Subject: Cat-shaped drawing robot toy

Hello,

We sell craft toys online to parents of children from three up. We want a cat-shaped desk robot that reads a picture card and draws the picture on paper, stroke by stroke, so that the child can copy each one. It talks and plays music meanwhile. It works without a phone: start, repeat and power are on the toy. We expect 100,000 a year and can pay 16 dollars each, ex works.

The drawing should be at least 60 mm square. Steps in the line should stay under 0.3 mm, and a closed outline should close within 1 mm. Between strokes the pen must clear paper that curls up 2 mm. The nib should never be pressed with more than 0.5 N.

It must take what we already stock: cards 54 mm wide, with eight code marks 6 mm apart along the lower edge, and felt markers 10 mm thick and 90 mm long. It runs on a rechargeable 3.7 V battery, is rated at 5 W, draws for an hour and a half per charge, and charges by USB-C.

Parcels are rough. The body's compartment in our carton is 160 x 160 x 140 mm; whatever doesn't fit can lie beside it, but a parent must fit it in a minute without tools. Many of our returns are toys put together wrongly, so please make that impossible. The packed toy must survive a 1 m drop, and the toy itself may weigh no more than 600 g.

Children tug and lean. A pull of 10 N at any joint, or 10 N pressed down where the drawing gear leaves the body, must break nothing; coming apart harmlessly is fine. EN 71 and ASTM F963 apply.

Regards,
Product manager

**Design reasoning**

**Reaching the paper from a small carton**

The carton compartment and the drawing pull against each other. A body 110 mm across fits easily, but the pen has to work over a square in front of it. I plan for 70 mm, so that the 60 mm asked for stays away from the ends of travel.

A gantry needs rails at least as long as the drawing, plus a carriage. Beside a 110 mm body that passes 170 mm, and the compartment has 160. A gantry that comes off takes a motor and its wires along. A serial arm folds better, but its second motor, 40 g, sits at the elbow, and five wires must cross whatever joint lets the arm come off. A five-bar linkage keeps both motors in the body and leaves no wires outside. I take that.

The shoulders stand 54 mm apart. Each upper link is 85 mm from shoulder to elbow, each forearm 112 mm. The sheet's middle lies 113 mm ahead of the body's axis. The farthest corner is 174 mm from the opposite shoulder, against 197 mm of stretched links.

Over the sheet the elbows swing from 7 to 78° forward of straight out. Side windows suit a lever that swings about evenly to front and rear, so I bend the upper arm: the elbow lies 34° ahead of the lever. The lever then needs 27° back to 44° forward, and gets 30 and 45.

For the motors I compare small servos with 24BYJ48 geared steppers. A servo's dead band of half a degree moves the elbow 0.7 mm, already too coarse. The stepper's half step is 0.088°, which moves the pen at most 0.14 mm over the sheet, or 0.25 mm when both shoulders step at once. It needs no encoder, and that helps the 16 dollars. Each side homes against the front end of its lever's slot.

The gearbox has backlash, and one degree would cost up to 1.6 mm at the pen. A torsion spring round each shoulder therefore pushes the lever backward all the time, with 9 N·mm at the rear and 17 at the front. Nib drag is about 0.3 N × 0.3 = 0.09 N. At the far corner the motor sees 17 + 0.09 × 75 = 24 N·mm, plus a little from the joints, and gives 29.4.

**Letting the pen down gently**

An actuator at the pen would bring back wires through the arms. Tilting the whole linkage needs only a hinge, but with the hinge 30 mm behind the axis the near edge of the sheet gets 108/178, or 61%, of the lift at the far edge. I lift both shoulder motors straight up instead, on a cradle with two 4 mm steel rods.

An acetal eccentric with 5 mm throw raises the cradle 10 mm. Nothing pulls it down but its weight, so a jammed motor can't drive the nib into the paper. I estimate 159 g on the cam, or 1.56 N. The cam bears about 21 mm ahead of the axis, always in front of the load's centre of gravity, so the cradle leans one way on its rods and doesn't rock. With the pen up, that lean is at most 1.56 × 21 = 33 N·mm over guides 26 mm apart, which costs about 0.5 N of friction. The cradle still falls. Raising it takes 2.1 × 5 + 0.2 × 2.1 × 9 = 14 N·mm, and the lift motor gives 19. It is the same 24BYJ48 size, geared 1:25 and driven hard in short bursts.

The marker floats 4.5 mm in its tube under a light spring. The spring gives 0.14 N at rest and the marker weighs 0.05 N, so the nib sees 0.2 N, rising to 0.3 N at the end of the float. The paper lifts the marker 1 mm when the pen is down; the remaining 3.5 mm is for droop and differences between units.

**Arms that a parent can't fit wrongly**

With arms on, the toy is over 180 mm wide wherever the pen stands on the sheet, so they travel separately. Screws need a tool, and a plastic snap breaks or holds when a child tugs. I use a plug and socket drawn together by stepped magnets, at an estimated 9 N.

Splines of unequal length let each arm on one way up only. Wedges on the plug's face seat without play. The magnets are of two polarities, arranged so that an arm offered to the wrong lever is pushed away. Loose magnets are the worst hazard in this toy. Each has a 10 mm body behind a lip with a 7.1 mm hole, and the arm's or lever's end disc is bonded in behind it.

A 10 N push at the coupling bends the lever over the cradle's edge. Its weakest section, 30 mm out, sees 10 × 28 / 17.6 = 16 MPa, under half of ABS's yield of about 40 MPa.

**Shells, tools and wiring**

At 100,000 a year the 22 kinds of plastic piece are injection moulded, in ABS except for the cam. The shells are about 2 mm thick. Their seam, 56 mm up, runs through the side windows, so each half forms its share without a slide. The bowl needs one slide, for the port; the head needs two, for the face and the speaker holes. Inside, a frame holds the rods and lift motor, and a deck closes it and carries the main board. The base pad is die-cut rubber.

A camera could read the cards, but eight reflective sensors at 6 mm pitch read the marks directly and cost less. The card's pocket is 56.4 mm long at its mouth, so a card strays at most 1.2 mm each way from centre. Three buttons in the crown press tactile switches.

One 18650 cell of 2,400 mAh feeds everything. Shoulders and lift run in turn, so the battery rail's peak is budgeted at 3.7 V × 1.3 A = 4.8 W. Motors, thermal cut-out, cell, speaker, magnets, rods and connectors are bought.

The shoulder leads hang in loops under the cradle and roll as it moves; forks on the frame hold their fixed ends. Leads rise through notches open at the deck's edge, so no plug is threaded through the deck.

Assembly goes upward from the bowl: port board and cell, frame with lift motor, cradle, deck, speaker, main board. The head is filled separately and lies beside the body on 200 mm leads while its two plugs go in. Four screws from below close the case, and the same four open it for service. The arms are built aside and set on their levers, then the pen tube joins them.

**Against the email**

- Drawing 60 mm square: met, 70 mm.
- Steps under 0.3 mm: met, 0.25 mm at the worst place on the sheet with both shoulders stepping at once.
- Outline closes within 1 mm: to be tested. At the rear of the swing the spring has only about 2 N·mm over nib drag, and the joints use some of that; their drag must be worked out, and the spring stiffened if too little is left.
- Clearance over 2 mm of curl: to be tested. The nib rises 6.4 mm; droop and play may leave about 3.2.
- Nib force under 0.5 N: 0.3 N while the marker floats, not shown beyond. Pen-down travel, droop and play may use 1 + 3.2 = 4.2 of the 4.5 mm; past that the arms bear on the nib. Droop must be measured, and the float lengthened if it runs out.
- Cards, markers and USB-C: met by size; how surely the sensors read the marks is to be tested.
- Start, repeat and power on the toy: met, a button each. Speech and music: there is a 1 W speaker; whether it is heard over the motors is to be tested.
- 3.7 V: met. 5 W: not shown. Coils, logic and speaker take 3.12 + 0.33 + 1 = 4.45 W, so 4.8 W leaves under 0.4 W for converter and amplifier losses. If these measure higher, the sound must drop while the lift runs.
- An hour and a half per charge: met, 2.4 Ah / 1.3 A = 1.8 h even at the budgeted peak.
- Compartment 160 x 160 x 140 mm: met, 139 x 110 x 125 mm with the levers swung forward.
- 600 g: met with a budget of 519 g. Three motors and the cell take 166 g of it, so I stay with one cell and add no ballast.
- Fitting without tools, one way only: met by splines and polarity; the minute is to be tested.
- 10 N: the lever holds by calculation; couplings, bonds, elbows, cradle, rods and the motors' gears, which a tug turns backward, are to be tested.
- 1 m drop, EN 71 and ASTM F963: to be tested. Foam and braced walls hold the cell.
- 16 dollars: not costed; a priced parts list is needed before tooling. Three motors of one family without encoders, ABS mouldings, a cradle that falls by weight and the simple card reader serve it.

Some weak spots stay open. Each lowering or lifting of the pen takes about a second. A hard knock can make a shoulder lose steps, and the toy won't know until it homes again, so the controller must home before each drawing. The lift motor's heat in a drawing with many short strokes needs a long run on the bench. That motor shares a closed ABS case with the lithium cell, and if the controller hangs with two coils on, they give off 5 V × 0.5 A = 2.5 W without end. A bimetal cut-out glued to the motor's back therefore breaks its supply wire at 70 °C, whatever the controller does, and closes again once it has cooled. The long drawing must not trip it, and a second run with the coils left on must show that it trips in time.

design.py (build123d, millimetres) builds the pieces and their assembly, and ends with product, the parts list, where each made piece names the folder of its shop programs. Its other words: bodies: what moves as one, the first standing still; joins: how the copies of a body hold; joints: a tree, each at 0 in the pose drawn; holds_by: the pair that keeps a setting, or hand, or load; stops: copies that meet at the end of a range; loops: pins that close a linkage; followers: pushed along until they touch; springs: their two ends; cables: drawn only; order: each copy with the way it comes from, and how far; show: about six seconds of the product at work; yearly: how many are made in a year; spec: the ratings, loads, sizes and flows of such a product; drives: what moves each axis; tools: tool points with their payload. Part 1 of 2:

FILE: design.py
"""Cat-shaped drawing robot: a five-bar linkage on a cradle that a cam lifts. Left is the robot's own left, at +x."""
import functools
import math

from build123d import *


# Moulding
DRAFT = 0.6
WALL, THIN = 2.0, 1.6  # shells; inner pieces
RIB = 1.2
LEAD_IN, ROOT_R = 0.4, 0.5
PLAY = 0.2  # running fits, on the diameter
SNUG = 0.05  # pilots, on the diameter
BOSS_D, PILOT_D, CLEAR_D = 4.4, 1.7, 2.5  # for 2.2 mm tapping screws
MOTOR_BOSS_D, MOTOR_PILOT_D, MOTOR_PILOT_L = 5.2, 2.0, 8  # for 2.6 mm tapping screws

# Body
BODY_R, BASE_Z, SEAM_Z = 55, 0.8, 56
HEEL_R, HEEL_TURN, BELLY_R, FLAT_R = 24, 76, 68, 29.5
CHEEK_H, CHEEK_LEAN, BROW_R, CROWN_R = 22, 0.8, 45, 73
SEAM_GAP = 0.2
LIP_H, LIP_T, LIP_GAP, RIM_KEY_W = 2, 0.9, 0.15, 14
WINDOW_Y, WINDOW_Z, WINDOW_R = (-23.5, 37.5), (47, 65), 2
WELLS = [(k * x, y) for x, y in ((35.5, -21), (20, 40)) for k in (1, -1)]
WELL_D = 5.6
WELL_OD, WELL_TOP, WELL_SOCKET, POST_PILOT, FRAME_PILOT = 7.2, 60, 1.5, 12, 16
PAD_W, PAD_R, PAD_T, PAD_GAP = 60, 24, 1.5, 0.4
FLOOR_Z = 3.3
DIMPLE_Y, DIMPLE_D, DIMPLE_POINT = 14, 5, 118  # takes the sprue, under the pad
RECESS_W, RECESS_H, RECESS_Z, RECESS_Y = 17, 7, 20.7, 51.5
PORT_W, PORT_H, PORT_Z, PORT_WALL = 9.4, 3.7, 20.5, 1.2
PINHOLE_X, PINHOLE_D = -6.6, 1.2
BLEND_R = 0.4

# Head
FACE_W, FACE_H, FACE_Z, CREASE_W, CREASE_DEEP = 79, 49, 83.7, 1.2, 0.35
EYE_X, EYE_Z, EYE_D, PUPIL_D = 16.3, 87.5, 20, 12.4
EYE_CURVE, EYE_T, EYE_SINK, PUPIL_LIP, EYE_GAP = 50, 1.2, 0.6, 0.45, 0.1
BADGE_Y, BADGE_D = -32.4, 9.4
EAR_Y, EAR_ROOT, EAR_T, EAR_EDGE = -6.5, (46.4, 100), 4.5, 1.4
EAR_ARCS = ((32, 14), (5, 100), (20, 26))  # radius and turn, from the outer edge over the tip
POD_Y, POD_Z, POD_WALL = 6.5, 70.5, 1.5
POD_STEPS = ((65, 12.3, 2.6), (62, 14.9, 1.9), (59, 19.8, 3.2))  # face, radius, rounding
BUTTON_Y, BIG_W, BIG_R, SMALL_X, SMALL_W, SMALL_L = -6, 26, 10, 22.3, 8.2, 11
BUTTON_RISE, BUTTON_GAP = 1.1, 0.2
FLANGE_Z, FLANGE_W, FLANGE_T, STEM_D, BUTTON_PLAY = 114.5, 1.0, 1.2, 2.8, 0.3
SLOT_Y, SLOT_L, SLOT_W = 19.5, 58, 4
GRILLE_Z = 73.5
GRILLE = ((0, 1, 1.1), (2.8, 8, 1.2), (5.5, 16, 1.4), (8.3, 24, 1.5), (11, 24, 1.8))  # radius, holes, diameter

# Linkage
SHOULDER_X, SHOULDER_Y, ARM_Z = 27, 14.5, 60
SWING = (-30, 45)  # forward of straight out
POSE = {1: 28, -1: 21}  # left, right
SHEET_Y = -113  # which is 70 square
LEVER_W, LEVER_T = 9, 5
LEVER_GROOVE, ARM_GROOVE, RUN_OUT = 1.5, 2, (20, 30)  # shallow, or the arms twist and the pen droops
CUP_X, SMALL_CUP_D, SLEEVE_OD, SLEEVE_L, BACK_D, STEP_BEVEL = 44.5, 15.3, 18.6, 8, 16.2, 0.7
LEVER_DISC_D, ARM_DISC_D = 13.1, 13.6
DISC_T, CUP_WEB, MAGNET_D, MAGNET_T, NOSE_D = 3, 1.2, 10, 2.8, 7  # stepped magnets
KEY_W, LUG_W, LUG_H, LUG_FLANK, LUG_R = 1.6, 2.4, 1.2, 30, (6.1, 7.1)
SPLINE_D, SPLINE_R, SPLINES = 1.2, 7.45, ((1, 6.4), (-1, 3.5))  # side and length
ARM_W, FOREARM_W, ARM_T, ARM_GAP = 10, 9, 5.6, 0.1
BEND_X, BEND_R, BEND_TURN, ARM_RUN = 58, 18.5, 103, 25.5
FOREARM_L, ELBOW_D, ELBOW_CAP_D, ELBOW_CAP_T, FLANK_R = 112, 17, 11, 1.5, 1.5
JOURNAL_D, PIN_D, PIN_L = 7.8, 4, 6
RING_D, RING_RECESS, TUBE_D, TUBE_END_D, TUBE_L, TUBE_FLANGE = 21, 2.6, 14, 13.2, 28.5, 2
CAP_D, CAP_TOP_D, CAP_H, CAP_WALL = 18.3, 14.6, 44, 1.1
TONGUE_TURN = 70
TONGUE_T, TONGUE_L, BEAD, BEAD_TURN, BEAD_RAMP, CAP_ROOM = 0.95, 2.8, 0.36, 24, 1, 0.6
PEN_JOURNAL_D, SPIGOT_D, SPIGOT_L = 15.1, 13.2, 1.9
# The marker floats: its weight and a light spring press the nib with 0.2 to 0.3 N, whatever the arms' height
FLOAT, PEN_WIRE, PEN_SPRING_D, PEN_COILS, PEN_SPRING_FREE, PEN_SPRING_L = 4.5, 0.25, 4.2, 22, 20.5, 15
PEN_GRIP, PEN_GRIP_L = 0.3, 1  # the cap's stem opens the spring's end coils, so that the spring stays in when the cap is off
MARKER_D, MARKER_L, NECK_D, NIB_D, NIB_L, NIB_OUT = 10, 90, 7.4, 3.2, 5.5, 16

# 24BYJ48 geared stepper
CAN_D, CAN_H, SHAFT_OFF, LUG_PITCH, LUG_T = 24, 19, 7, 31, 0.8
BUSH_D, BUSH_H, SHAFT_D, SHAFT_L, FLATS, FLATS_L = 9, 1.5, 5, 10, 3, 6
COVER_W, COVER_OUT, TIGHT = 14, 15, 0.04
MOTOR_OHMS, MOTOR_TORQUE, MOTOR_PEAK, MOTOR_SPEED = 60, 0.0294, 0.034, 44  # shoulders: 1:64, 500 half steps a second
LIFT_OHMS, LIFT_TORQUE, LIFT_PEAK, LIFT_SPEED = 20, 0.019, 0.023, 112  # lift: 1:25, with 1.7 times the ampere-turns for short bursts
CUTOUT = (7.5, 20, 4)  # thermal cut-out, upright on the lift motor's back

# Cradle
DRUM_R, DRUM_SLOT_Z = 48.5, 57.2
DRUM_Y, SKIRT_Z, MOTOR_Z, LID_Z = (-28, 35.4), 44, 51, 64.4
HUB_D, HUB_Z, PIVOT_D = 11, 54.4, 4
RODS, ROD_D, ROD_L, ROD_Z, SLEEVE_D, SLEEVE_Z, LAND = [(24, -20), (-24, -20)], 4, 50, 21.8, 7.2, 37, 3
LID_SCREWS = [(12, -20), (-12, -20), (0, 28.5)]
DOWELS, DOWEL_D = [(34, -8), (-34, -8)], 3
WIRE_D, COIL_R, COIL_PITCH, COIL_TURNS, COIL_Z = 0.6, 6.2, 0.7, 5, 53.2
PEG_D, PEG_X, LEG_L, ARBOR_D, ARBOR_H = 2.4, 12, 11, 11.2, 1.4
CATCH_X, CATCH_H, CATCH_L = 9, 3, 5.5
PRELOAD = 85  # degrees at the rear of the swing: 9 N mm there and 17 at its front, more than nib and joints drag

# Lift
THROW, OVERLIFT = 5, 1.5  # the cradle rises by OVERLIFT above the place in which it stands
# The cam bears ahead of the cradle's centre of gravity (y = 0 to -13 over the sheet), so weight and nib both hold it back on its rods.
CAM_R, CAM_Z, LIFT_Y, STOP_R, FOLLOWER_W = 9, 37, -27, 5.5, 3

# Frame and deck
SILL_R, FRAME_R = 52.7, 49.4
FRAME_Z, DECK_Z, TOWER_D, HEAD_ROOM_D = 23.9, 68.5, 6.8, 5.4
FRAME_SCREWS = [(k * x, y) for x, y in ((41, -6), (36, 24)) for k in (1, -1)]
DECK_SCREWS = [(k * x, y) for x, y in ((26, -35), (10.5, 40)) for k in (1, -1)]
BAY_W, PORT_BAY_W, PORT_BAY_Z = 40, 24, 27
NOTCH_W, FRONT_LEADS, REAR_LEADS = 5, (16, -39), (3.2, 41)  # where the leads rise through the deck
DUCT_W, APRON_Y, APRON_Z = 13, 36.2, 42
FORK_Y, FORK_Z, FORK_GAP = 28, 29.5, 2.3

# Electrics
CELL_D, CELL_L, CELL_Y, CELL_Z = 18.4, 68, -2.5, 12.7  # 18650 cell with its protection circuit
FOAM, FOAM_R, FOAM_GAP, FOAM_X = (20, 5, 3), 1, 2, 11
GUSSET_PITCH, CELL_WALL_Z = 7, 17.5
SPEAKER_D, SPEAKER_Y, SPEAKER_RIM, SPEAKER_T, HOLDER_W, HOLDER_Y = 28, 48.5, 2.2, 4.5, 31.6, (44.9, 50.1)
PCB_T, PCB_HOLE = 1.6, 2.4
MAIN_SIZE, MAIN_Y, MAIN_Z = (64, 62), 1, 76.5
MAIN_SCREWS = [(k * 28, MAIN_Y + j * 27) for j in (1, -1) for k in (1, -1)]
KEYS_SIZE, KEYS_Z = (58, 30), 105.9
KEYS_SCREWS = [(k * 18.5, BUTTON_Y + j * 11.5) for j in (1, -1) for k in (1, -1)]
SWITCH_XS, SWITCH_H, SWITCH_TRAVEL = (0, SMALL_X, -SMALL_X), 5, 0.25
USB_W, USB_H, USB_L, USB_Y = 8.94, 3.16, 6.8, 47.9  # USB Type-C receptacle
PORT_OUTLINE = [(-13.5, 32.5), (13.5, 32.5), (13.5, 44), (8.5, 48.9), (5.6, 50.1), (-5.6, 50.1), (-8.5, 48.9), (-13.5, 44)]
PORT_SCREWS = [(9.8, 38.5), (-9.8, 38.5)]
GUIDE_Z, GUIDE_TOP, POCKET_L, POCKET_W, STANDOFF = 96, 109, 56.4, 3, 0.7
CARD_GAP, CARD_RIBS = 1.2, (-20, 0, 20)
GUIDE_SCREWS = [(20, 26), (-20, 26)]
READER_SIZE, READER_Z, READER_SCREW_X, READER_PILOT = (70, 13.6), 102, 31.6, 8.5
SENSORS, SENSOR_PITCH, SENSOR_UP = 8, 6, 2.5
JST = {"PH": (2.0, 1.95, -2.8, 1.7, 6), "XH": (2.5, 2.45, -3.4, 2.35, 7)}  # pitch, end, front, back, height
SOCKETS = {  # board, series, ways, x, y, turn, on the top side
    "left motor": ("main", "XH", 5, 15, 27, 0, True),
    "right motor": ("main", "XH", 5, -15, 27, 0, True),
    "lift motor": ("main", "XH", 5, 15, -25, 0, True),
    "speaker": ("main", "PH", 2, -27.5, 18, 90, True),
    "cell": ("main", "PH", 3, -16, -25, 0, True),
    "port in": ("main", "PH", 4, 0, 27, 0, True),
    "keys in": ("main", "PH", 4, -1, -25, 0, True),
    "port out": ("port", "PH", 4, 0, 36.5, 0, True),
    "keys out": ("keys", "PH", 4, 0, -10.5, 0, False),
    "reader in": ("main", "PH", 10, -27.5, -2, 90, True),
    "reader out": ("reader", "PH", 10, 0, -3.2, 0, False),
}


def sin(a):
    return math.sin(math.radians(a))


def cos(a):
    return math.cos(math.radians(a))


def tan(a):
    return math.tan(math.radians(a))


def polar(r, a):
    return Vector(r * cos(a), r * sin(a))


def heading(v):
    return math.degrees(math.atan2(v.Y, v.X))


# Sizes that follow from those above
BROW = Vector(BODY_R - CHEEK_H * tan(CHEEK_LEAN), SEAM_Z + CHEEK_H) - polar(BROW_R, CHEEK_LEAN)
BROW_TURN = math.degrees(math.acos(BROW.X / (CROWN_R - BROW_R)))
CROWN = BROW - polar(CROWN_R - BROW_R, BROW_TURN)
HEEL = Vector(FLAT_R, BASE_Z + HEEL_R)
BELLY = HEEL - polar(BELLY_R - HEEL_R, HEEL_TURN - 90)
ELBOW = Vector(BEND_X, BEND_R) + polar(BEND_R, BEND_TURN - 90) + polar(ARM_RUN, BEND_TURN)
STACK = ARM_T + ARM_GAP
CUP_L = DISC_T + MAGNET_T + CUP_WEB
SOCKET_X = CUP_X + CUP_L
ARM_DISC_X = SOCKET_X + CUP_WEB + MAGNET_T
TUBE_Z = ARM_Z - STACK - ARM_T / 2
RECESS_FLOOR = ARM_Z + STACK + ARM_T / 2 - RING_RECESS
NIB_Z = TUBE_Z - TUBE_FLANGE - TUBE_L - NIB_OUT
PLATE_Z, FRAME_FLOOR, DECK_TOP = MOTOR_Z + THIN, FRAME_Z + THIN, DECK_Z + THIN
MOTOR_SCREWS = [(k * (SHOULDER_X - SHAFT_OFF), SHOULDER_Y + j * LUG_PITCH / 2) for k in (1, -1) for j in (1, -1)]
LIFT_SCREWS = [(k * LUG_PITCH / 2, CAM_Z - SHAFT_OFF) for k in (1, -1)]
CAM_Y = LIFT_Y + SHAFT_L - FLATS_L
LIFT = (OVERLIFT - 2 * THROW, OVERLIFT)
CAM_TURN = math.degrees(math.acos(1 - OVERLIFT / THROW))
ROD_STOP = SLEEVE_Z + LIFT[0] - 0.5
COLLAR_Z = FLANGE_Z + BUTTON_PLAY
MARKER_TOP = NIB_Z + MARKER_L
DIMPLE_H = DIMPLE_D / 2 / tan(DIMPLE_POINT / 2)
SPEAKER_SEAT = GRILLE_Z - math.sqrt(SPEAKER_D**2 - NOTCH_W**2) / 2
SPEAKER_TOP = GRILLE_Z + SPEAKER_D / 2
PORT_BOARD_Z = PORT_Z - USB_H / 2 - PCB_T
STEM_Z = KEYS_Z + PCB_T + SWITCH_H
READER_Y = SLOT_Y - POCKET_W / 2 - THIN - STANDOFF
LEG_TURN = math.degrees(math.asin((COIL_R + (PEG_D + WIRE_D) / 2) / PEG_X))


def turned(points, turn=360):
    """A solid of revolution about z through (radius, z) points."""
    return Solid.revolve(Face(Wire.make_polygon([(r, 0, z) for r, z in points])), turn, Axis.Z)


def post(d, z0, z1, draft=DRAFT, tip=0):
    """A round post, d across at z0, that narrows toward z1; tip chamfers that end."""
    r, back = d / 2 - abs(z1 - z0) * tan(draft), math.copysign(tip, z0 - z1)
    return turned([(0, z0), (d / 2, z0), *([(r + tip * tan(draft), z1 + back)] if tip else []), (r - tip, z1), (0, z1)])


def boss(d, face, root):
    """A boss, d across at its face, that widens toward its root."""
    return post(d, face, root, -DRAFT)


def footed(d, face, root):
    """A boss on a flat plate, rounded at its root."""
    r, up = d / 2 + abs(face - root) * tan(DRAFT), math.copysign(ROOT_R, face - root)
    with BuildPart() as solid:
        with BuildSketch(Plane.XZ):
            with BuildLine():
                Polyline((r + ROOT_R, root), (0, root), (0, face), (d / 2, face), (r, root + up))
                TangentArc((r + ROOT_R, root), (r, root + up), tangent=(-1, 0))
            make_face()
        revolve(axis=Axis.Z)
    return solid.part


def rounded(room, z):
    """A room whose edges at height z are rounded, so that the piece round it has no notch there."""
    solid = room.solid()
    return solid.fillet(ROOT_R, [e for e in solid.edges() if abs(e.center().Z - z) < 0.01])


def bore(d, mouth, end, lead=LEAD_IN, draft=0):
    """A hole, d across at its end, with a lead-in at its mouth."""
    r = d / 2 + abs(end - mouth) * tan(draft)
    return turned([(0, mouth), (r + lead, mouth), (r, mouth + math.copysign(lead, end - mouth)), (d / 2, end), (0, end)])


def pilot(mouth, end, d=PILOT_D):
    """The cored hole for a tapping screw."""
    return bore(d + 0.05 - 2 * abs(end - mouth) * tan(DRAFT), mouth, end, draft=DRAFT)


def block(x0, x1, y0, y1, z0, z1, draft=DRAFT):
    """A block of these sizes at z0 that narrows toward z1."""
    ring = lambda z, e: [Vector(x, y, z) for x, y in ((x0 + e, y0 + e), (x1 - e, y0 + e), (x1 - e, y1 - e), (x0 + e, y1 - e))]
    a, b = ring(z0, 0), ring(z1, abs(z1 - z0) * tan(draft))
    sides = [[a[i - 1], a[i], b[i], b[i - 1]] for i in range(4)]
    return Solid(Shell([Face(Wire.make_polygon(p)) for p in (a, b, *sides)])).fix()


def along_y(x, z):
    """A place whose z axis points to the rear."""
    return Pos(x, 0, z) * Rot(-90, 0, 0)


@functools.cache
def dome(inset=0.0, bottom=SEAM_Z):
    """The head's skin, or a surface that lies inset inside it."""
    cheek = BROW + polar(BROW_R - inset, CHEEK_LEAN)
    temple = BROW + polar(BROW_R - inset, BROW_TURN)
    top = (0, CROWN.Y + CROWN_R - inset)
    with BuildPart() as skin:
        with BuildSketch(Plane.XZ):
            with BuildLine():
                Polyline(top, (0, bottom), (cheek.X + (cheek.Y - bottom) * tan(CHEEK_LEAN), bottom), cheek)
                RadiusArc(cheek, temple, inset - BROW_R)
                RadiusArc(temple, top, inset - CROWN_R)
            make_face()
        revolve(axis=Axis.Z)
    return skin.part.rotate(Axis.Z, 45)


@functools.cache
def basin(inset=0.0, top=SEAM_Z):
    """The bowl's skin, or a surface that lies inset inside it."""
    foot = HEEL + polar(HEEL_R - inset, -90)
    hip = HEEL + polar(HEEL_R - inset, HEEL_TURN - 90)
    waist = BELLY + polar(BELLY_R - inset, -DRAFT)
    with BuildPart() as skin:
        with BuildSketch(Plane.XZ):
            with BuildLine():
                Polyline(waist, (waist.X + (top - waist.Y) * tan(DRAFT), top), (0, top), (0, foot.Y), foot)
                RadiusArc(foot, hip, inset - HEEL_R)
                RadiusArc(hip, waist, inset - BELLY_R)
            make_face()
        revolve(axis=Axis.Z)
    return skin.part.rotate(Axis.Z, 45)


def on_brow(x, z, rise):
    """The place on the face at x and z, with its z axis square to the skin."""
    up = math.degrees(math.asin((z - BROW.Y) / (BROW_R + rise)))
    r = BROW.X + (BROW_R + rise) * cos(up)
    return Rot(0, 0, math.degrees(math.asin(x / r))) * Pos(0, -r, z) * Rot(90 - up, 0, 0)


def window(z0, z1, draft):
    """Both side windows, at their length on the seam, narrowing by draft with height."""
    front, rear = WINDOW_Y
    e0, e1 = (z0 - SEAM_Z) * tan(draft), (z1 - SEAM_Z) * tan(draft)
    with BuildPart() as cut:
        with BuildSketch(Plane.YZ.offset(28)) as outline:
            Polygon((front + e0, z0), (rear - e0, z0), (rear - e1, z1), (front + e1, z1), align=None)
            fillet(outline.vertices(), WINDOW_R)
        extrude(amount=45)
        mirror(about=Plane.YZ)
    return cut.part


def pod_outline(inset):
    """Half of a side pod's stepped plan."""
    corners, last = [(44, 0)], 0
    for x, r, _ in POD_STEPS:
        corners += [(x - inset, last), (x - inset, r - inset)]
        last = r - inset + 0.1
    with BuildSketch() as outline:
        Polygon(*corners, (44, last + 0.4), align=None)
        for x, r, rounding in POD_STEPS:
            fillet(outline.vertices().sort_by_distance((x - inset, r - inset))[0], max(rounding - inset, 0.5))
    return outline.sketch


@functools.cache
def pods(inset=0.0):
    """Both side pods: stepped arches, open below, that lean in for draft."""
    with BuildPart() as pod:
        for x, r, rounding in POD_STEPS:
            with BuildPart() as step:
                with BuildSketch(Plane.YZ.offset(44)):
                    with BuildLine():
                        arch = CenterArc((0, 0), r - inset, 1, 178)
                        foot = arch @ 1 + (arch % 1) * (10 + inset)
                        Polyline(arch @ 1, foot, (-foot.X, foot.Y), arch @ 0)
                    make_face()
                extrude(amount=x - inset - 44, dir=(1, 0, 0))
                rim = step.faces().sort_by(Axis.X)[-1].edges().sort_by(Axis.Z)[1:]
                fillet(rim, max(rounding - inset, 0.5))
    left = Pos(0, POD_Y, POD_Z) * Pos(BODY_R, 0, 0) * Rot(0, -DRAFT, 0) * Pos(-BODY_R, 0, 0) * pod.part
    return [left, left.mirror(Plane.YZ)]


def ears():
    """Both ears: rounded blades that stand on the brow."""
    with BuildPart() as ear:
        with BuildSketch(Plane.XZ):
            with BuildLine():
                edge = PolarLine(EAR_ROOT, 11, 91.5)
                for radius, turn in EAR_ARCS:
                    edge = JernArc(edge @ 1, edge % 1, radius, turn)
                edge = Line(edge @ 1, edge @ 1 + (edge % 1) * 9)
                Polyline(edge @ 1, ((edge @ 1).X, EAR_ROOT[1]), EAR_ROOT)
            make_face()
        extrude(amount=EAR_T, both=True)
        add(block(0, 60, -EAR_T / 2, EAR_T / 2, EAR_ROOT[1] - 1, 130, 0.8), mode=Mode.INTERSECT)
        sides = [e for f in ear.faces().sort_by(SortBy.AREA)[-2:] for e in f.edges()]
        fillet([e for e in sides if e.center().Z > EAR_ROOT[1] + 1 and e.center().X > 27], EAR_EDGE)
    left = Pos(0, EAR_Y, 0) * ear.part
    return [left, left.mirror(Plane.YZ)]


def button_prism(big, grow, z0, z1, draft):
    """A button's outline, grown at z0, that narrows toward z1."""
    with BuildPart() as prism:
        for z, e in ((z0, grow), (z1, grow - abs(z1 - z0) * tan(draft))):
            with BuildSketch(Plane.XY.offset(z)):
                if big:
                    RectangleRounded(BIG_W + 2 * e, BIG_W + 2 * e, BIG_R + e)
                else:
                    Ellipse(SMALL_W / 2 + e, SMALL_L / 2 + e)
        loft(ruled=True)
    return prism.part


def eye_height(r, above):
    return math.sqrt((EYE_CURVE + above) ** 2 - r * r) - EYE_CURVE


def eye_solid(points):
    """A round solid through (radius, height) points, the heights taken above the eye's curved seat."""
    at = lambda r, h: (r, eye_height(r, h))
    with BuildPart() as solid:
        with BuildSketch(Plane.XZ):
            with BuildLine():
                for a, b in zip(points, points[1:] + points[:1]):
                    if a[1] == b[1]:
                        ThreePointArc(at(*a), at((a[0] + b[0]) / 2, a[1]), at(*b))
                    else:
                        Line(at(*a), at(*b))
            make_face()
        revolve(axis=Axis.Z)
    return solid.part


EYES = [on_brow(k * EYE_X, EYE_Z, 0) * Pos(0, 0, -EYE_SINK) for k in (1, -1)]


def badge():
    """The ringed boss on the forehead."""
    up = math.degrees(math.acos((-BADGE_Y - BROW.X) / BROW_R))
    r = BADGE_D / 2
    with BuildPart() as rings:
        add(turned([(0, -1), (r + 0.5, -1), (r - 0.5, 0.4), (r - 1.1, 0.4), (r - 1.6, 1.0), (r - 2.5, 1.0), (r - 3.1, 1.8), (0, 1.8)]))
        fillet([e for e in rings.edges().filter_by(GeomType.CIRCLE) if round(e.radius, 1) in (round(r - k, 1) for k in (0.5, 1.6, 3.1))], 0.6)
    return on_brow(0, BROW.Y + BROW_R * sin(up), 0) * rings.part


def on_face(x, z):
    """The place on the brow, or on the cheeks below it, at x and z."""
    if z > SEAM_Z + CHEEK_H:
        return on_brow(x, z, 0)
    r = BODY_R - (z - SEAM_Z) * tan(CHEEK_LEAN)
    return Rot(0, 0, math.degrees(math.asin(x / r))) * Pos(0, -r, z) * Rot(90 - CHEEK_LEAN, 0, 0)


def crease():
    """The shallow vee round the face: one rail runs along its root, and two above the skin."""
    oval = [on_face(FACE_W / 2 * sin(a), FACE_Z + FACE_H / 2 * cos(a)) for a in range(0, 360, 10)]
    sections = []
    for n, place in enumerate(oval):
        along = oval[(n + 1) % len(oval)].position - oval[n - 1].position
        across = Plane(place.position, x_dir=along.cross(place.z_axis.direction), z_dir=place.z_axis.direction)
        sections.append([across.from_local_coords(p) for p in ((0, 0, -CREASE_DEEP), (CREASE_W, 0, CREASE_DEEP), (-CREASE_W, 0, CREASE_DEEP))])
    rails = [Edge.make_spline(list(points), periodic=True, parameters=list(range(len(oval) + 1))) for points in zip(*sections)]
    return Solid(Shell([Face.make_surface_from_curves(rails[n - 1], rails[n]) for n in range(3)])).fix()


def grille_pins():
    """The speaker holes, in rings."""
    return [along_y(r * cos(360 * i / n), GRILLE_Z + r * sin(360 * i / n)) * post(d, BODY_R - 5, BODY_R + 2, 0) for r, n, d in GRILLE for i in range(n)]


@functools.cache
def head_shell():
    """The head, all but its speaker holes."""
    top = 126
    with BuildPart() as room:
        add(dome(WALL, SEAM_Z - 1))
        add(pods(POD_WALL))
        # posts for the case screws, each tied to the wall
        for x, y in WELLS:
            with Locations((x, y)):
                add(boss(BOSS_D, WELL_TOP, top), mode=Mode.SUBTRACT)
                add(Rot(0, 0, heading(Vector(x, y))) * block(0, 14, -0.45, 0.45, 84, 112, -DRAFT), mode=Mode.SUBTRACT)
        # collars round the buttons and the card slot
        for x in SWITCH_XS:
            with Locations((x, BUTTON_Y)):
                add(button_prism(x == 0, BUTTON_GAP + RIB + 0.1, COLLAR_Z, top, -DRAFT), mode=Mode.SUBTRACT)
        add(block(-SLOT_L / 2 - 1, SLOT_L / 2 + 1, SLOT_Y - SLOT_W / 2 - 0.9, SLOT_Y + SLOT_W / 2 + 0.9, GUIDE_TOP, top, -DRAFT), mode=Mode.SUBTRACT)
        # bosses for the button board and card guide, and ribs whose pad clamps the speaker
        with Locations(KEYS_SCREWS):
            add(boss(BOSS_D, KEYS_Z + PCB_T, top), mode=Mode.SUBTRACT)
        with Locations(GUIDE_SCREWS):
            add(boss(BOSS_D, GUIDE_Z + THIN, top), mode=Mode.SUBTRACT)
        with GridLocations(7, 0, 3, 1):
            add(block(-0.5, 0.5, HOLDER_Y[0], BODY_R, SPEAKER_TOP + FOAM_GAP, 110, -DRAFT), mode=Mode.SUBTRACT)
    with BuildPart() as head:
        add(dome())
        add(crease(), mode=Mode.SUBTRACT)
        add([badge(), *ears(), *pods()])
        add(room.part, mode=Mode.SUBTRACT)
        # rebate that stands on the bowl's lip; at the rear a key of full wall clocks the shells and takes the gate
        with BuildPart(mode=Mode.SUBTRACT):
            add(post(2 * (BODY_R - WALL + LIP_T + LIP_GAP), SEAM_Z - 1, SEAM_Z + LIP_H))
            add(post(2 * (BODY_R - WALL - 1), 0, top, 0), mode=Mode.SUBTRACT)
            add(block(-RIM_KEY_W / 2, RIM_KEY_W / 2, 0, 60, 0, top, 0), mode=Mode.SUBTRACT)
        with BuildPart(mode=Mode.SUBTRACT):
            add(window(SEAM_Z - 4, WINDOW_Z[1], 1))
            with Locations(WELLS):
                add(post(WELL_OD, 0, top, 0), mode=Mode.SUBTRACT)
        for x in SWITCH_XS:
            with Locations((x, BUTTON_Y)):
                add(button_prism(x == 0, BUTTON_GAP, COLLAR_Z - 0.5, top, -DRAFT), mode=Mode.SUBTRACT)
        add(block(-SLOT_L / 2 + 0.5, SLOT_L / 2 - 0.5, SLOT_Y - POCKET_W / 2, SLOT_Y + POCKET_W / 2, GUIDE_TOP - 0.5, top, -2.5), mode=Mode.SUBTRACT)
        with Locations(EYES):
            r = EYE_D / 2
            add(eye_solid([(0, 0), (r - 0.35, 0), (r + 0.75, 1.5), (0, 1.5)]), mode=Mode.SUBTRACT)
        with Locations(WELLS):
            add(pilot(WELL_TOP, WELL_TOP + POST_PILOT), mode=Mode.SUBTRACT)
        for x, y in KEYS_SCREWS:
            add(Pos(x, y) * pilot(KEYS_Z + PCB_T, CROWN.Y + math.sqrt((CROWN_R - WALL) ** 2 - x * x - y * y) - 0.3), mode=Mode.SUBTRACT)
        with Locations(GUIDE_SCREWS):
            add(pilot(GUIDE_Z + THIN, GUIDE_Z + THIN + POST_PILOT), mode=Mode.SUBTRACT)
    return head.part


def make_head():
    with BuildPart() as head:
        add(head_shell())
        add(grille_pins(), mode=Mode.SUBTRACT)
    return head.part


def port_wall(rear):
    """The flat wall behind the port's recess."""
    return block(-RECESS_W / 2 - THIN, RECESS_W / 2 + THIN, RECESS_Y - PORT_WALL - 0.1, rear, RECESS_Z + RECESS_H / 2 + THIN, 0, -DRAFT)


def make_bowl():
    with BuildPart() as room:
        add(basin(WALL, SEAM_Z + LIP_H + 1))
        add(block(-60, 60, -60, 60, 0, FLOOR_Z, 0), mode=Mode.SUBTRACT)
        # bosses, the cell's saddles and the wall behind the port
        with Locations(FRAME_SCREWS):
            add(boss(BOSS_D, FRAME_Z, 0), mode=Mode.SUBTRACT)
        with Locations(PORT_SCREWS):
            add(boss(BOSS_D, PORT_BOARD_Z, 0), mode=Mode.SUBTRACT)
        for k in (1, -1):
            with BuildPart(mode=Mode.SUBTRACT):
                add(block(k * 20 - RIB / 2, k * 20 + RIB / 2, CELL_Y - 11, CELL_Y + 11, CELL_Z - 2, 0, -DRAFT))
                with Locations(Pos(0, CELL_Y, CELL_Z) * Rot(0, 90, 0)):
                    Cylinder(CELL_D / 2, CELL_L, mode=Mode.SUBTRACT)
            # a wall at each end of the cell, which two gussets brace against the shell
            x = k * (CELL_L / 2 + FOAM_GAP + RIB / 2)
            add(block(x - RIB / 2, x + RIB / 2, CELL_Y - FOAM[0] / 2, CELL_Y + FOAM[0] / 2, CELL_WALL_Z, 0, -DRAFT), mode=Mode.SUBTRACT)
            with Locations((0, CELL_Y)), GridLocations(0, GUSSET_PITCH, 1, 2):
                add(block(*sorted((x, k * BODY_R)), -0.5, 0.5, CELL_WALL_Z, 0, -DRAFT), mode=Mode.SUBTRACT)
        add(Pos(0, DIMPLE_Y) * post(2 * DIMPLE_D, FLOOR_Z, FLOOR_Z + DIMPLE_H, 60), mode=Mode.SUBTRACT)
        add(port_wall(60), mode=Mode.SUBTRACT)
        add(block(-7.5, 7.5, 40, RECESS_Y - PORT_WALL, PORT_BOARD_Z - 0.3, RECESS_Z + RECESS_H, -DRAFT))
    with BuildPart() as bowl:
        add(basin(0, SEAM_Z - SEAM_GAP))
        with BuildPart():
            add(post(2 * (BODY_R - WALL + LIP_T), SEAM_Z - SEAM_GAP, SEAM_Z + LIP_H, tip=0.3))
            add(block(-RIM_KEY_W / 2 - LIP_GAP, RIM_KEY_W / 2 + LIP_GAP, 0, 60, 0, 60, 0), mode=Mode.SUBTRACT)
        add(room.part, mode=Mode.SUBTRACT)
        add(window(WINDOW_Z[0], SEAM_Z + 6, -1), mode=Mode.SUBTRACT)
        for x, y in WELLS:
            add(Pos(x, y) * boss(WELL_OD, WELL_TOP + WELL_SOCKET, 0) & basin(WALL / 2, 70))
        with Locations(WELLS):
            add(post(WELL_D + 0.1, 0, WELL_TOP - THIN), mode=Mode.SUBTRACT)
        fillet([e for e in bowl.edges(Select.LAST).filter_by(GeomType.BSPLINE) if e.center().Z < HEEL_R], BLEND_R)
        with Locations(WELLS):
            add(post(CLEAR_D, WELL_TOP - THIN, WELL_TOP, 0), mode=Mode.SUBTRACT)
            add(bore(BOSS_D + PLAY, WELL_TOP + WELL_SOCKET, WELL_TOP), mode=Mode.SUBTRACT)
        with Locations(FRAME_SCREWS):
            add(pilot(FRAME_Z, FRAME_Z - FRAME_PILOT), mode=Mode.SUBTRACT)
        with Locations(PORT_SCREWS):
            add(pilot(PORT_BOARD_Z, 6.5), mode=Mode.SUBTRACT)
        # recess for the pad
        with BuildSketch():
            RectangleRounded(PAD_W + 2 * PAD_GAP, PAD_W + 2 * PAD_GAP, PAD_R + PAD_GAP)
        extrude(amount=PAD_T, mode=Mode.SUBTRACT)
        add(Pos(0, DIMPLE_Y) * turned([(0, PAD_T), (DIMPLE_D / 2, PAD_T), (0, PAD_T + DIMPLE_H)]), mode=Mode.SUBTRACT)
        # port recess, opening for a USB Type-C plug, and pinhole for the charge light
        with BuildSketch(Plane.XZ.offset(-BODY_R)), Locations((0, RECESS_Z)):
            RectangleRounded(RECESS_W + 0.2, RECESS_H + 0.2, 1)
        extrude(amount=BODY_R - RECESS_Y, taper=2, mode=Mode.SUBTRACT)
        fillet(bowl.edges(Select.NEW), BLEND_R)
        with BuildSketch(Plane.XZ.offset(-BODY_R)):
            with Locations((0, PORT_Z)):
                SlotOverall(PORT_W, PORT_H)
            with Locations((PINHOLE_X, PORT_Z - 0.5)):
                Circle(PINHOLE_D / 2)
        extrude(amount=BODY_R - RECESS_Y + PORT_WALL + 0.5, mode=Mode.SUBTRACT)
        floor = bowl.faces().filter_by(Plane.XZ).sort_by(lambda f: abs(f.center().Y - RECESS_Y))[0]
        chamfer(floor.inner_wires().sort_by(SortBy.LENGTH)[-1].edges(), 0.3)
    return bowl.part


def make_base_pad():
    with BuildPart() as pad:
        with BuildSketch():
            RectangleRounded(PAD_W, PAD_W, PAD_R)
        extrude(amount=PAD_T)
    return pad.part


def make_eye_ring():
    r, hole = EYE_D / 2, PUPIL_D / 2 + EYE_GAP
    with BuildPart() as ring:
        add(eye_solid([(hole + 0.5, 0), (r - 0.45, 0), (r, EYE_SINK), (r, EYE_T), (hole, EYE_T), (hole, EYE_SINK)]))
    return ring.part


def make_pupil():
    r = PUPIL_D / 2
    with BuildPart() as pupil:
        add(eye_solid([(0, 0), (r + PUPIL_LIP, 0), (r, EYE_SINK - 0.05), (r, EYE_T + 0.1), (0, EYE_T + 0.1)]))
    return pupil.part


def button(big):
    """A hollow key whose top follows the crown; z = 0 is the top of its flange."""
    centre = Vector(0, -BUTTON_Y, CROWN.Y - FLANGE_Z) if big else Vector(-SMALL_X, 0, CROWN.Y - FLANGE_Z)
    r = CROWN_R + BUTTON_RISE if big else math.sqrt((CROWN_R + BUTTON_RISE) ** 2 - BUTTON_Y**2)
    ball = lambda radius: Pos(centre) * Rot(90, 0, 0) * Rot(0, 0, -90) * Solid.make_sphere(radius)
    with BuildPart() as hollow:
        add(button_prism(big, -RIB - 0.1, -FLANGE_T - 1, 12, DRAFT))
        add(ball(r - THIN), mode=Mode.INTERSECT)
        fillet(hollow.faces().filter_by(GeomType.SPHERE)[0].edges(), ROOT_R)
    with BuildPart() as key:
        add(button_prism(big, 0, 0, 12, DRAFT))
        add(ball(r), mode=Mode.INTERSECT)
        fillet(key.faces().filter_by(GeomType.SPHERE)[0].edges(), 0.5)
        # flange and stem
        add(button_prism(big, FLANGE_W, -FLANGE_T, 0, 0))
        add(hollow.part, mode=Mode.SUBTRACT)
        add(boss(STEM_D, STEM_Z - FLANGE_Z, centre.Z + math.sqrt((r - THIN / 2) ** 2 - centre.X**2 - centre.Y**2) - 0.1))
    return key.part


def make_large_button():
    return button(True)


def make_small_button():
    return button(False)


def motor_bay():
    """The room for the lift motor and the front leads: open above, it widens toward the front."""
    with BuildPart() as bay:
        with BuildSketch(Plane.XY.offset(FRAME_Z)), Locations((0, LIFT_Y)):
            Trapezoid(BAY_W + 2, 60, 89, align=(Align.CENTER, Align.MAX))
        extrude(amount=WINDOW_Z[1] - FRAME_Z)
    return bay.part


def port_bay():
    return block(-PORT_BAY_W / 2, PORT_BAY_W / 2, 45.5, 60, FRAME_Z, PORT_BAY_Z, 1)


def make_frame():
    """The fixed inner tub: its sills and jambs line the windows."""
    sill, top = WINDOW_Z
    front, rear = WINDOW_Y
    with BuildPart() as frame:
        add(post(2 * (FRAME_R + THIN + 0.1), sill - THIN, FRAME_Z))
        add(post(2 * SILL_R, sill - THIN, sill, 0))
        add(post(2 * (FRAME_R + THIN + 0.3), sill, top))
        for y in (front, rear):
            with BuildPart():
                add(post(2 * SILL_R, sill, top))
                add(block(-60, 60, y - THIN - 0.2, y + THIN + 0.2, sill, top), mode=Mode.INTERSECT)
        add(rounded(boss(2 * FRAME_R, FRAME_FLOOR, top + 1), FRAME_FLOOR), mode=Mode.SUBTRACT)
        add(window(sill, top + 4, -DRAFT), mode=Mode.SUBTRACT)
        add(block(-HOLDER_W / 2 - 1, HOLDER_W / 2 + 1, 44, 60, 57, top + 1, -1), mode=Mode.SUBTRACT)
        # seats of the guide rods, and hollow towers that carry the deck
        with Locations(RODS):
            add([footed(SLEEVE_D, ROD_STOP, FRAME_FLOOR), footed(SLEEVE_D, ROD_Z - THIN, FRAME_Z)])
            add(bore(ROD_D - TIGHT, ROD_STOP, ROD_Z), mode=Mode.SUBTRACT)
        with Locations(DECK_SCREWS):
            add(footed(TOWER_D, DECK_Z, FRAME_FLOOR))
            add(post(TOWER_D - 1.6, FRAME_Z, DECK_Z - 8), mode=Mode.SUBTRACT)
            add(pilot(DECK_Z, DECK_Z - 8), mode=Mode.SUBTRACT)
        # wall and bosses for the lift motor, and the wall that stops the cam
        add(block(-LUG_PITCH / 2, LUG_PITCH / 2, LIFT_Y - 1, LIFT_Y + THIN + 0.1, FRAME_FLOOR, CAM_Z - 1))
        for x, z in LIFT_SCREWS:
            r = MOTOR_BOSS_D / 2
            with BuildPart():
                with BuildSketch(Plane.XZ.offset(-LIFT_Y + 1)):
                    with BuildLine():
                        crest = CenterArc((x, z), r, 1, 178)
                        Polyline(crest @ 1, (x - r - 0.07, FRAME_FLOOR), (x + r + 0.07, FRAME_FLOOR), crest @ 0)
                    make_face()
                extrude(amount=-MOTOR_PILOT_L - 3)
                add(block(-30, 30, LIFT_Y - 3, LIFT_Y + MOTOR_PILOT_L + 1.1, FRAME_FLOOR, CAM_Z), mode=Mode.INTERSECT)
            add(along_y(x, z) * pilot(LIFT_Y, LIFT_Y + MOTOR_PILOT_L, MOTOR_PILOT_D), mode=Mode.SUBTRACT)
        add(along_y(0, CAM_Z) * post(BUSH_D + PLAY, LIFT_Y - 2, LIFT_Y + 3, 0), mode=Mode.SUBTRACT)
        back = CAM_Y + FLATS_L
        add(block(-8, 8, back + 0.5, back + 0.5 + THIN, FRAME_FLOOR, CAM_Z - PEG_D / 2 - 0.1))
        # forks that hold the fixed ends of the shoulder leads' loops
        with Locations([(k * REAR_LEADS[0], FORK_Y) for k in (1, -1)]), GridLocations(FORK_GAP + RIB, 0, 2, 1):
            add(block(-RIB / 2, RIB / 2, -1.5, 1.5, FRAME_FLOOR, FORK_Z + 2.5))
        # bays for the lift motor and the port, and openings in the floor
        add(motor_bay(), mode=Mode.SUBTRACT)
        add(port_bay(), mode=Mode.SUBTRACT)
        with BuildSketch(Plane.XY.offset(FRAME_Z)):
            with Locations((0, CAM_Y + FLATS_L / 2 - 0.3)):
                Rectangle(22, FLATS_L + 1.2)
            with Locations([(k * (SHOULDER_X - SHAFT_OFF), SHOULDER_Y) for k in (1, -1)]):
                Circle(CAN_D / 2 + 1)
            with Locations((0, SHOULDER_Y)):
                Rectangle(2 * SHOULDER_X, COVER_W + 2)
            with Locations((0, 39)):
                Rectangle(11.4, 14)
            with Locations(WELLS):
                Circle(WELL_OD / 2 + 0.55)
            with Locations(FRAME_SCREWS):
                Circle(CLEAR_D / 2)
        extrude(amount=THIN, mode=Mode.SUBTRACT)
    return frame.part


def holder(end):
    """The speaker's holder, from the middle of the deck's plate up or down to end."""
    return block(-HOLDER_W / 2, HOLDER_W / 2, HOLDER_Y[0] - 0.3, HOLDER_Y[1], DECK_Z + THIN / 2, end)


def notches():
    """Ways for the leads, open to the deck's edge so that no plug is threaded; the speaker closes the rear one, the head those in front."""
    x, y = FRONT_LEADS
    front = [block(k * x - NOTCH_W / 2, k * x + NOTCH_W / 2, -60, y + NOTCH_W / 2, WINDOW_Z[1], DECK_TOP + 1, -DRAFT) for k in (1, -1)]
    return [*front, block(-NOTCH_W / 2, NOTCH_W / 2, REAR_LEADS[1], 60, SPEAKER_SEAT - THIN, DECK_Z, -DRAFT)]


def make_deck():
    """Closes the frame; its wings fill the pods from below."""
    brim, inner = WINDOW_Z[1], FRAME_R + 0.3
    front, rear = HOLDER_Y
    waist = DECK_Z + THIN / 2
    with BuildPart() as deck:
        with BuildSketch(Plane.XY.offset(brim)):
            with Locations((0, POD_Y)):
                add(pod_outline(POD_WALL + 0.25))
                add(pod_outline(POD_WALL + 0.25).mirror(Plane.XZ))
            mirror(about=Plane.YZ)
            Circle(SILL_R - 0.1)
        extrude(amount=THIN)
        add(post(2 * (inner + THIN), brim + THIN, DECK_TOP, 1))
        add(rounded(post(2 * inner, brim, DECK_Z, 1), DECK_Z), mode=Mode.SUBTRACT)
        # pocket for the speaker, open at the top
        add(block(-HOLDER_W / 2 - 2, HOLDER_W / 2 + 2, front, 60, waist, brim - 1, -1), mode=Mode.SUBTRACT)
        add(block(-HOLDER_W / 2 - 2, HOLDER_W / 2 + 2, front, 60, waist, DECK_TOP + 1, 0), mode=Mode.SUBTRACT)
        seat, r = SPEAKER_SEAT, SPEAKER_D / 2
        add([holder(seat - THIN), holder(GRILLE_Z + 3)])
        add(block(-r - 0.1, r + 0.1, SPEAKER_Y - SPEAKER_RIM - 0.15, SPEAKER_Y + 0.05, seat, GRILLE_Z + 4, -DRAFT), mode=Mode.SUBTRACT)
        add(block(-r + 2.2, r - 2.2, SPEAKER_Y - 1, rear + 1, seat + 1.5, GRILLE_Z + 4, -1), mode=Mode.SUBTRACT)
        add(block(-8, 8, SPEAKER_Y - SPEAKER_T - 0.6, SPEAKER_Y - 1, GRILLE_Z - 8, GRILLE_Z + 4, -1), mode=Mode.SUBTRACT)
        with Locations(MAIN_SCREWS):
            add(footed(BOSS_D, MAIN_Z, DECK_TOP))
            add(pilot(MAIN_Z, DECK_Z), mode=Mode.SUBTRACT)
        # blind seats, which keep the rods in
        with Locations(RODS):
            add(footed(SLEEVE_D, ROD_Z + ROD_L + 0.4 + THIN, DECK_TOP))
            add(bore(ROD_D + 0.1, DECK_Z, ROD_Z + ROD_L + 0.4, 0.6), mode=Mode.SUBTRACT)
        # an apron between the rear towers makes a duct, which keeps the leads off the cradle
        add(block(-DUCT_W / 2, DUCT_W / 2, APRON_Y, APRON_Y + THIN, DECK_Z, APRON_Z))
        add(notches(), mode=Mode.SUBTRACT)
        with BuildSketch(Plane.XY.offset(DECK_Z)):
            with Locations(WELLS):
                Circle(BOSS_D / 2 + 0.8)
            with Locations(DECK_SCREWS):
                Circle(CLEAR_D / 2)
            # room for the heads of the lid's screws, and the mouth of the duct
            with Locations(LID_SCREWS):
                Circle(HEAD_ROOM_D / 2)
            with Locations((0, APRON_Y + THIN)):
                RectangleRounded(DUCT_W, 9, 2, align=(Align.CENTER, Align.MIN))
        extrude(amount=THIN, mode=Mode.SUBTRACT)
    return deck.part


def drum(inset, z0, z1, draft=DRAFT):
    """The cradle's plan, inset at z0, narrowing toward z1."""
    return post(2 * (DRUM_R - inset), z0, z1, draft) & block(-60, 60, DRUM_Y[0] + inset, DRUM_Y[1] - inset, z0, z1, draft)


def lever_slot():
    """The room that the left lever sweeps; its front end is the homing stop."""
    back, ahead = -SWING[0] + 1, -SWING[1] - 1
    a, b = polar(LEVER_W / 2, back + 90), polar(LEVER_W / 2, ahead - 90)
    with BuildPart() as slot:
        with BuildSketch(Plane.XY.offset(DRUM_SLOT_Z)), Locations((SHOULDER_X, SHOULDER_Y)):
            Polygon(b + polar(12, ahead), b + polar(50, ahead), a + polar(40, back), a + polar(12, back), align=None)
        extrude(amount=LID_Z - DRUM_SLOT_Z + 1, taper=-1)
    return slot.part


def rod_way(x, y, z0, z1, draft=0, d=ROD_D + PLAY):
    """A hole for a guide rod or a dowel. The right one is a slot, so that their spacing cannot bind."""
    with BuildPart() as way:
        with BuildSketch(Plane.XY.offset(z0)), Locations((x, y)):
            if x > 0:
                Circle(d / 2)
            else:
                SlotCenterToCenter(2 * PLAY, d)
        extrude(amount=z1 - z0, taper=-draft)
    return way.part


def make_cradle():
    """The drum behind the windows, which carries both shoulder motors."""
    with BuildPart() as cradle:
        add(drum(0, MOTOR_Z, SKIRT_Z))
        add(rounded(drum(THIN, MOTOR_Z, SKIRT_Z - 1, -DRAFT), MOTOR_Z), mode=Mode.SUBTRACT)
        add(block(-30, 30, -60, 60, MOTOR_Z, SKIRT_Z - 1, -1), mode=Mode.SUBTRACT)
        add(drum(0, MOTOR_Z, LID_Z))
        add(rounded(drum(THIN + 0.1, PLATE_Z, LID_Z + 1, -DRAFT), PLATE_Z), mode=Mode.SUBTRACT)
        add([lever_slot(), lever_slot().mirror(Plane.YZ)], mode=Mode.SUBTRACT)
        # pad that rests on the cam, a rib over it, and the greased sleeves that run on the rods
        add(block(-4, THROW + 4, CAM_Y + 0.3, CAM_Y + 0.3 + FOLLOWER_W, MOTOR_Z, CAM_Z + THROW - OVERLIFT + CAM_R, 5))
        add(block(RODS[1][0], RODS[0][0], RODS[0][1] - 0.7, RODS[0][1] + 0.7, PLATE_Z, PLATE_Z + 6))
        with Locations(RODS):
            add([post(SLEEVE_D + 0.2, MOTOR_Z, z) for z in (SLEEVE_Z, LID_Z - 2)])
        for x, y in RODS:
            add(rod_way(x, y, SLEEVE_Z, SLEEVE_Z + LAND), mode=Mode.SUBTRACT)
            add(rod_way(x, y, SLEEVE_Z + LAND, LID_Z, DRAFT), mode=Mode.SUBTRACT)
            add(Pos(x, y) * post(ROD_D + 1.4, SLEEVE_Z, SLEEVE_Z + 0.8, 45), mode=Mode.SUBTRACT)
        with Locations(MOTOR_SCREWS):
            add(footed(MOTOR_BOSS_D, MOTOR_Z + MOTOR_PILOT_L, PLATE_Z))
            add(pilot(MOTOR_Z, MOTOR_Z + MOTOR_PILOT_L, MOTOR_PILOT_D), mode=Mode.SUBTRACT)
        with Locations(LID_SCREWS):
            add(footed(BOSS_D, LID_Z, PLATE_Z))
            add(pilot(LID_Z, PLATE_Z), mode=Mode.SUBTRACT)
        # dowels, a light push fit in the lid, which line its bearings up with the motors and sleeves
        with Locations(DOWELS):
            add([footed(DOWEL_D, LID_Z, PLATE_Z), post(DOWEL_D, LID_Z, LID_Z + THIN, 0, LEAD_IN)])
        # arbors that centre the springs and pilot the motors' bushes, and ramped catches for the springs' tails
        with Locations([(k * SHOULDER_X, SHOULDER_Y) for k in (1, -1)]):
            add(post(ARBOR_D, PLATE_Z, PLATE_Z + ARBOR_H, 0, 0.3))
            add(bore(BUSH_D + SNUG, MOTOR_Z, PLATE_Z + ARBOR_H), mode=Mode.SUBTRACT)
        with BuildSketch([Plane.YZ.offset(k * (SHOULDER_X - CATCH_X)) for k in (1, -1)]), Locations((SHOULDER_Y + COIL_R + WIRE_D / 2, PLATE_Z)):
            Polygon((0, 0), (CATCH_L, 0), (1, CATCH_H), (0, CATCH_H), align=None)
        extrude(amount=PEG_D / 2, both=True)
        with Locations(WELLS[:2]):
            add(post(WELL_OD + 2, MOTOR_Z, PLATE_Z, 0), mode=Mode.SUBTRACT)
    return cradle.part

def make_cradle_lid():
    thrust = ARM_Z + LEVER_T / 2 + 0.3
    with BuildPart() as lid:
        add(drum(0.15, LID_Z, LID_Z + THIN, 0))
        for x, y in DOWELS:
            add(rod_way(x, y, LID_Z, LID_Z + THIN, d=DOWEL_D - TIGHT), mode=Mode.SUBTRACT)
        with Locations([(k * SHOULDER_X, SHOULDER_Y) for k in (1, -1)]):
            add(boss(PIVOT_D + 3.4, thrust, LID_Z))
            add(bore(PIVOT_D + PLAY, thrust, LID_Z + THIN), mode=Mode.SUBTRACT)
        for x, y in RODS:
            low = LID_Z + THIN - LAND
            add(Pos(x, y) * post(SLEEVE_D, LID_Z, low))
            add(rod_way(x, y, low, LID_Z + THIN), mode=Mode.SUBTRACT)
            add(Pos(x, y) * post(ROD_D + 1.2, low, low + 0.7, 45), mode=Mode.SUBTRACT)
        with BuildSketch(Plane.XY.offset(LID_Z)):
            with Locations(WELLS[:2]):
                Circle(WELL_OD / 2 + 0.8)
            with Locations(LID_SCREWS):
                Circle(CLEAR_D / 2)
        extrude(amount=THIN, mode=Mode.SUBTRACT)
    return lid.part


def flatted(z0, z1, less=0.0, draft=0):
    """The flatted end of a 24BYJ48 shaft."""
    return post(SHAFT_D - less, z0, z1, draft) & block(-4, 4, (less - FLATS) / 2, (FLATS - less) / 2, z0, z1, draft)


def make_cam():
    """An eccentric, its lobe toward -y; the pin on its back meets the frame at each end of the half turn."""
    with BuildPart() as cam:
        with Locations((0, -THROW)):
            add(post(2 * CAM_R, FLATS_L, 0, 0, 0.3))
        with BuildSketch():
            with Locations((0, -THROW)):
                Circle(CAM_R - THIN)
            Circle(SHAFT_D / 2 + 1.4, mode=Mode.SUBTRACT)
        extrude(amount=FLATS_L - THIN, taper=1, mode=Mode.SUBTRACT)
        add(flatted(0, FLATS_L, TIGHT), mode=Mode.SUBTRACT)
        chamfer(cam.faces().sort_by(Axis.Z)[0].inner_wires().sort_by(SortBy.LENGTH)[0].edges(), 0.3)
        with Locations((-STOP_R, 0)):
            add(post(PEG_D, FLATS_L, FLATS_L + 2.4, 0, 0.3))
    return cam.part


def rod_section(width, thick, deep=ARM_GROOVE):
    """An arm's section: round flanks, and two grooves with a rib between them beneath."""
    with BuildSketch() as section:
        SlotOverall(width, thick)
        groove = (width - RIB) / 2 - 1.9
        for k in (1, -1):
            with Locations((k * (RIB + groove) / 2, -thick / 2)):
                Trapezoid(groove, deep, 88, align=(Align.CENTER, Align.MIN), mode=Mode.SUBTRACT)
    return section.sketch


def end_disc(d, x):
    """The disc on an arm that plugs a coupling cup; the cup's tapered key wedges into a notch on top, so that the arm cannot be set askew."""
    with BuildPart() as disc:
        with BuildSketch(Plane.YZ.offset(x)):
            Circle(d / 2)
            with Locations((0, d / 2)):
                Rectangle(KEY_W - TIGHT, 1.8, mode=Mode.SUBTRACT)
        extrude(amount=DISC_T)
        with BuildPart(mode=Mode.INTERSECT):
            add([block(x, x + DISC_T, -d, d, 0, z) for z in (d, -d)])
    return disc.part


def make_lever():
    hub, shaft_end = HUB_Z - ARM_Z, MOTOR_Z + SHAFT_L - ARM_Z
    with BuildPart() as lever:
        with BuildSketch(Plane.YZ):
            SlotOverall(LEVER_W, LEVER_T)
        bar = extrude(amount=CUP_X + 1)
        # the grooves run out before the cradle's ledge, where a knock bends the lever most
        with BuildPart(mode=Mode.SUBTRACT):
            add(bar)
            extrude(Plane.YZ * rod_section(LEVER_W, LEVER_T, LEVER_GROOVE), CUP_X + 1, dir=(1, 0, 0), mode=Mode.SUBTRACT)
            ramp = Plane((RUN_OUT[0], 0, -LEVER_T / 2), z_dir=(LEVER_GROOVE, 0, RUN_OUT[0] - RUN_OUT[1]))
            split(bisect_by=ramp, keep=Keep.TOP)
        add(end_disc(LEVER_DISC_D, CUP_X))
        # hub on the motor's shaft, journal in the lid, and the spring's peg
        add([post(HUB_D, 0, z) for z in (hub, LEVER_T / 2)])
        add(post(PIVOT_D, LEVER_T / 2, LID_Z + THIN - ARM_Z, 0, LEAD_IN))
        add(bore(SHAFT_D + 0.1, hub, shaft_end - FLATS_L, draft=DRAFT), mode=Mode.SUBTRACT)
        add(flatted(shaft_end + 0.2, shaft_end - FLATS_L, 2 * TIGHT, -DRAFT), mode=Mode.SUBTRACT)
        with Locations((PEG_X, 0)):
            add(post(PEG_D + 0.04, 0.3 - LEVER_T / 2, hub + 0.4, tip=0.3))
    return lever.part


def magnet_seat(disc_d):
    """The room in a cup, from z = 0: the seat of an arm's disc with its key, the magnet's pocket and the hole in its lip."""
    with BuildPart() as room:
        add(bore(disc_d + 0.04, 0, DISC_T, 0.2, DRAFT))
        add(bore(MAGNET_D + 0.08, DISC_T, DISC_T + MAGNET_T, 0.3, DRAFT))
        add(post(NOSE_D + 0.1, 0, CUP_L, 0))
        add(block(-KEY_W / 2, KEY_W / 2, disc_d / 2 - 0.8, disc_d / 2 + 0.5, DISC_T, 0), mode=Mode.SUBTRACT)
    return room.part


def wedges(root, height, r0, r1):
    """Two opposite wedges on the face at z = root, from r0 out to r1."""
    tip = LUG_W / 2 - abs(height) * tan(LUG_FLANK)
    with BuildPart() as pair:
        with BuildSketch(Plane.YZ.offset(r0)):
            Polygon((-LUG_W / 2, root), (LUG_W / 2, root), (tip, root + height), (-tip, root + height), align=None)
        extrude(amount=r1 - r0, dir=(1, 0, 0))
        mirror(about=Plane.YZ)
    return pair.part


def make_small_cup():
    """The plug on the lever. Its splines let the arm on one way up only; the magnets draw its wedges home without play."""
    with BuildPart() as cup:
        add(post(SMALL_CUP_D, 0, CUP_L, tip=0.3))
        for k, length in SPLINES:
            with Locations((0, k * SPLINE_R)):
                add(post(SPLINE_D, 0, length))
        add(wedges(CUP_L, LUG_H, *LUG_R))
        add(magnet_seat(LEVER_DISC_D), mode=Mode.SUBTRACT)
    return cup.part


def make_large_cup():
    """The stepped socket on the upper arm, which slides over the small cup."""
    mouth = 2 * CUP_L
    step = mouth - SLEEVE_L
    with BuildPart() as cup:
        add([post(BACK_D, step, 0, tip=0.3), post(SLEEVE_OD, step + STEP_BEVEL, step, 45), post(SLEEVE_OD, step + STEP_BEVEL, mouth, tip=0.3)])
        add(magnet_seat(ARM_DISC_D), mode=Mode.SUBTRACT)
        # the short spline's groove opens as a notch in the rim
        half = SPLINE_D / 2 + 0.75 * PLAY
        add(block(-half, half, -SLEEVE_OD, -SPLINE_R, mouth, mouth - SPLINES[1][1] - 0.3), mode=Mode.SUBTRACT)
        # bore, groove for the long spline and notches for the wedges
        add(bore(SMALL_CUP_D - 2 * CUP_L * tan(DRAFT) + PLAY, mouth, CUP_L, 0.3, DRAFT), mode=Mode.SUBTRACT)
        add(Pos(0, SPLINE_R) * post(2 * half, mouth, mouth - SPLINES[0][1] - 0.3), mode=Mode.SUBTRACT)
        add(wedges(CUP_L, -LUG_H - PLAY, LUG_R[0] - 0.15, LUG_R[1] + 0.15), mode=Mode.SUBTRACT)
    return cup.part


def knuckle(d, z0=-ARM_T / 2, z1=ARM_T / 2):
    """A round boss, widest at the middle of its arm, with broken edges."""
    return post(d, 0, z0, tip=0.25) + post(d, 0, z1, tip=0.25)


def flanks(arm):
    """The edges in which an arm's round flanks run into its knuckles."""
    return [e for e in arm.edges().filter_by(GeomType.BSPLINE) if abs(e.center().Z) < ARM_T / 2 - 0.3]


def upper_arm(side):
    """From its disc round the bend to the elbow; the journal points to the forearm's side."""
    start, face = ARM_DISC_X + DISC_T / 2, -side * ARM_T / 2
    section = Plane.YZ * rod_section(ARM_W, ARM_T)
    bend = Axis((BEND_X, -side * BEND_R, 0), (0, 0, -side))
    with BuildPart() as arm:
        add(end_disc(ARM_DISC_D, ARM_DISC_X))
        extrude(Pos(start, 0, 0) * section, BEND_X - start, dir=(1, 0, 0))
        revolve(Pos(BEND_X, 0, 0) * section, bend, BEND_TURN)
        extrude((Pos(BEND_X, 0, 0) * section).rotate(bend, BEND_TURN), ARM_RUN, dir=polar(1, -side * BEND_TURN))
        with Locations((ELBOW.X, -side * ELBOW.Y)):
            add(knuckle(ELBOW_D))
            # cored from the hidden side round a hollow journal, ARM_GAP longer than the eye; the cap seats on its end,
            # which shuts the cement in, and the bore's floor and chamfer take what is spare
            floor, end = side * (ARM_T / 2 - THIN), face - side * (STACK - ELBOW_CAP_T)
            add(post(ELBOW_D - 2 * THIN, face, floor, 1), mode=Mode.SUBTRACT)
            add(post(JOURNAL_D + 0.12, floor, end, tip=LEAD_IN))
            add(bore(PIN_D + 0.02, end, floor, 0.5, DRAFT), mode=Mode.SUBTRACT)
    return arm.part


def make_left_upper_arm():
    return upper_arm(1)


def make_right_upper_arm():
    return upper_arm(-1)


def forearm(side, ring_top, ring_bore):
    """A ribbed bar from the elbow's eye to the pen's ring; the cap lies on the side away from the upper arm."""
    face = -side * ARM_T / 2
    knuckles = [knuckle(ELBOW_D), Pos(FOREARM_L, 0) * knuckle(RING_D, z1=ring_top)]
    with BuildPart() as arm:
        with BuildSketch(Plane.YZ):
            SlotOverall(FOREARM_W, ARM_T)
        bar = extrude(amount=FOREARM_L)
        add(knuckles)
        fillet(flanks(arm), FLANK_R)
        with BuildPart(mode=Mode.SUBTRACT):
            add(bar)
            extrude(Plane.YZ * rod_section(FOREARM_W, ARM_T), FOREARM_L, dir=(1, 0, 0), mode=Mode.SUBTRACT)
            add(knuckles, mode=Mode.SUBTRACT)
        add(post(ELBOW_CAP_D + 0.4, face, face + side * ELBOW_CAP_T, 0), mode=Mode.SUBTRACT)
        add(bore(JOURNAL_D + PLAY, -face, face), mode=Mode.SUBTRACT)
        # cored from the hidden side
        r, deep = JOURNAL_D / 2 + THIN, -face - side * 2.6
        add(turned([(r - 0.1, -face), (r + 1.4, -face), (r + 1.3, deep), (r, deep)]), mode=Mode.SUBTRACT)
        with Locations((FOREARM_L, 0)):
            add(bore(ring_bore, -ARM_T / 2, ring_top, 0.3, DRAFT), mode=Mode.SUBTRACT)
    return arm.part


def make_left_forearm():
    return forearm(1, STACK + ARM_T / 2, PEN_JOURNAL_D + PLAY)


def tongues(r0, r1, z0, z1, turn):
    """Two opposite arcs."""
    return [Rot(0, 0, a - turn / 2) * turned([(r0, z0), (r1, z0), (r1, z1), (r0, z1)], turn) for a in (45, 225)]
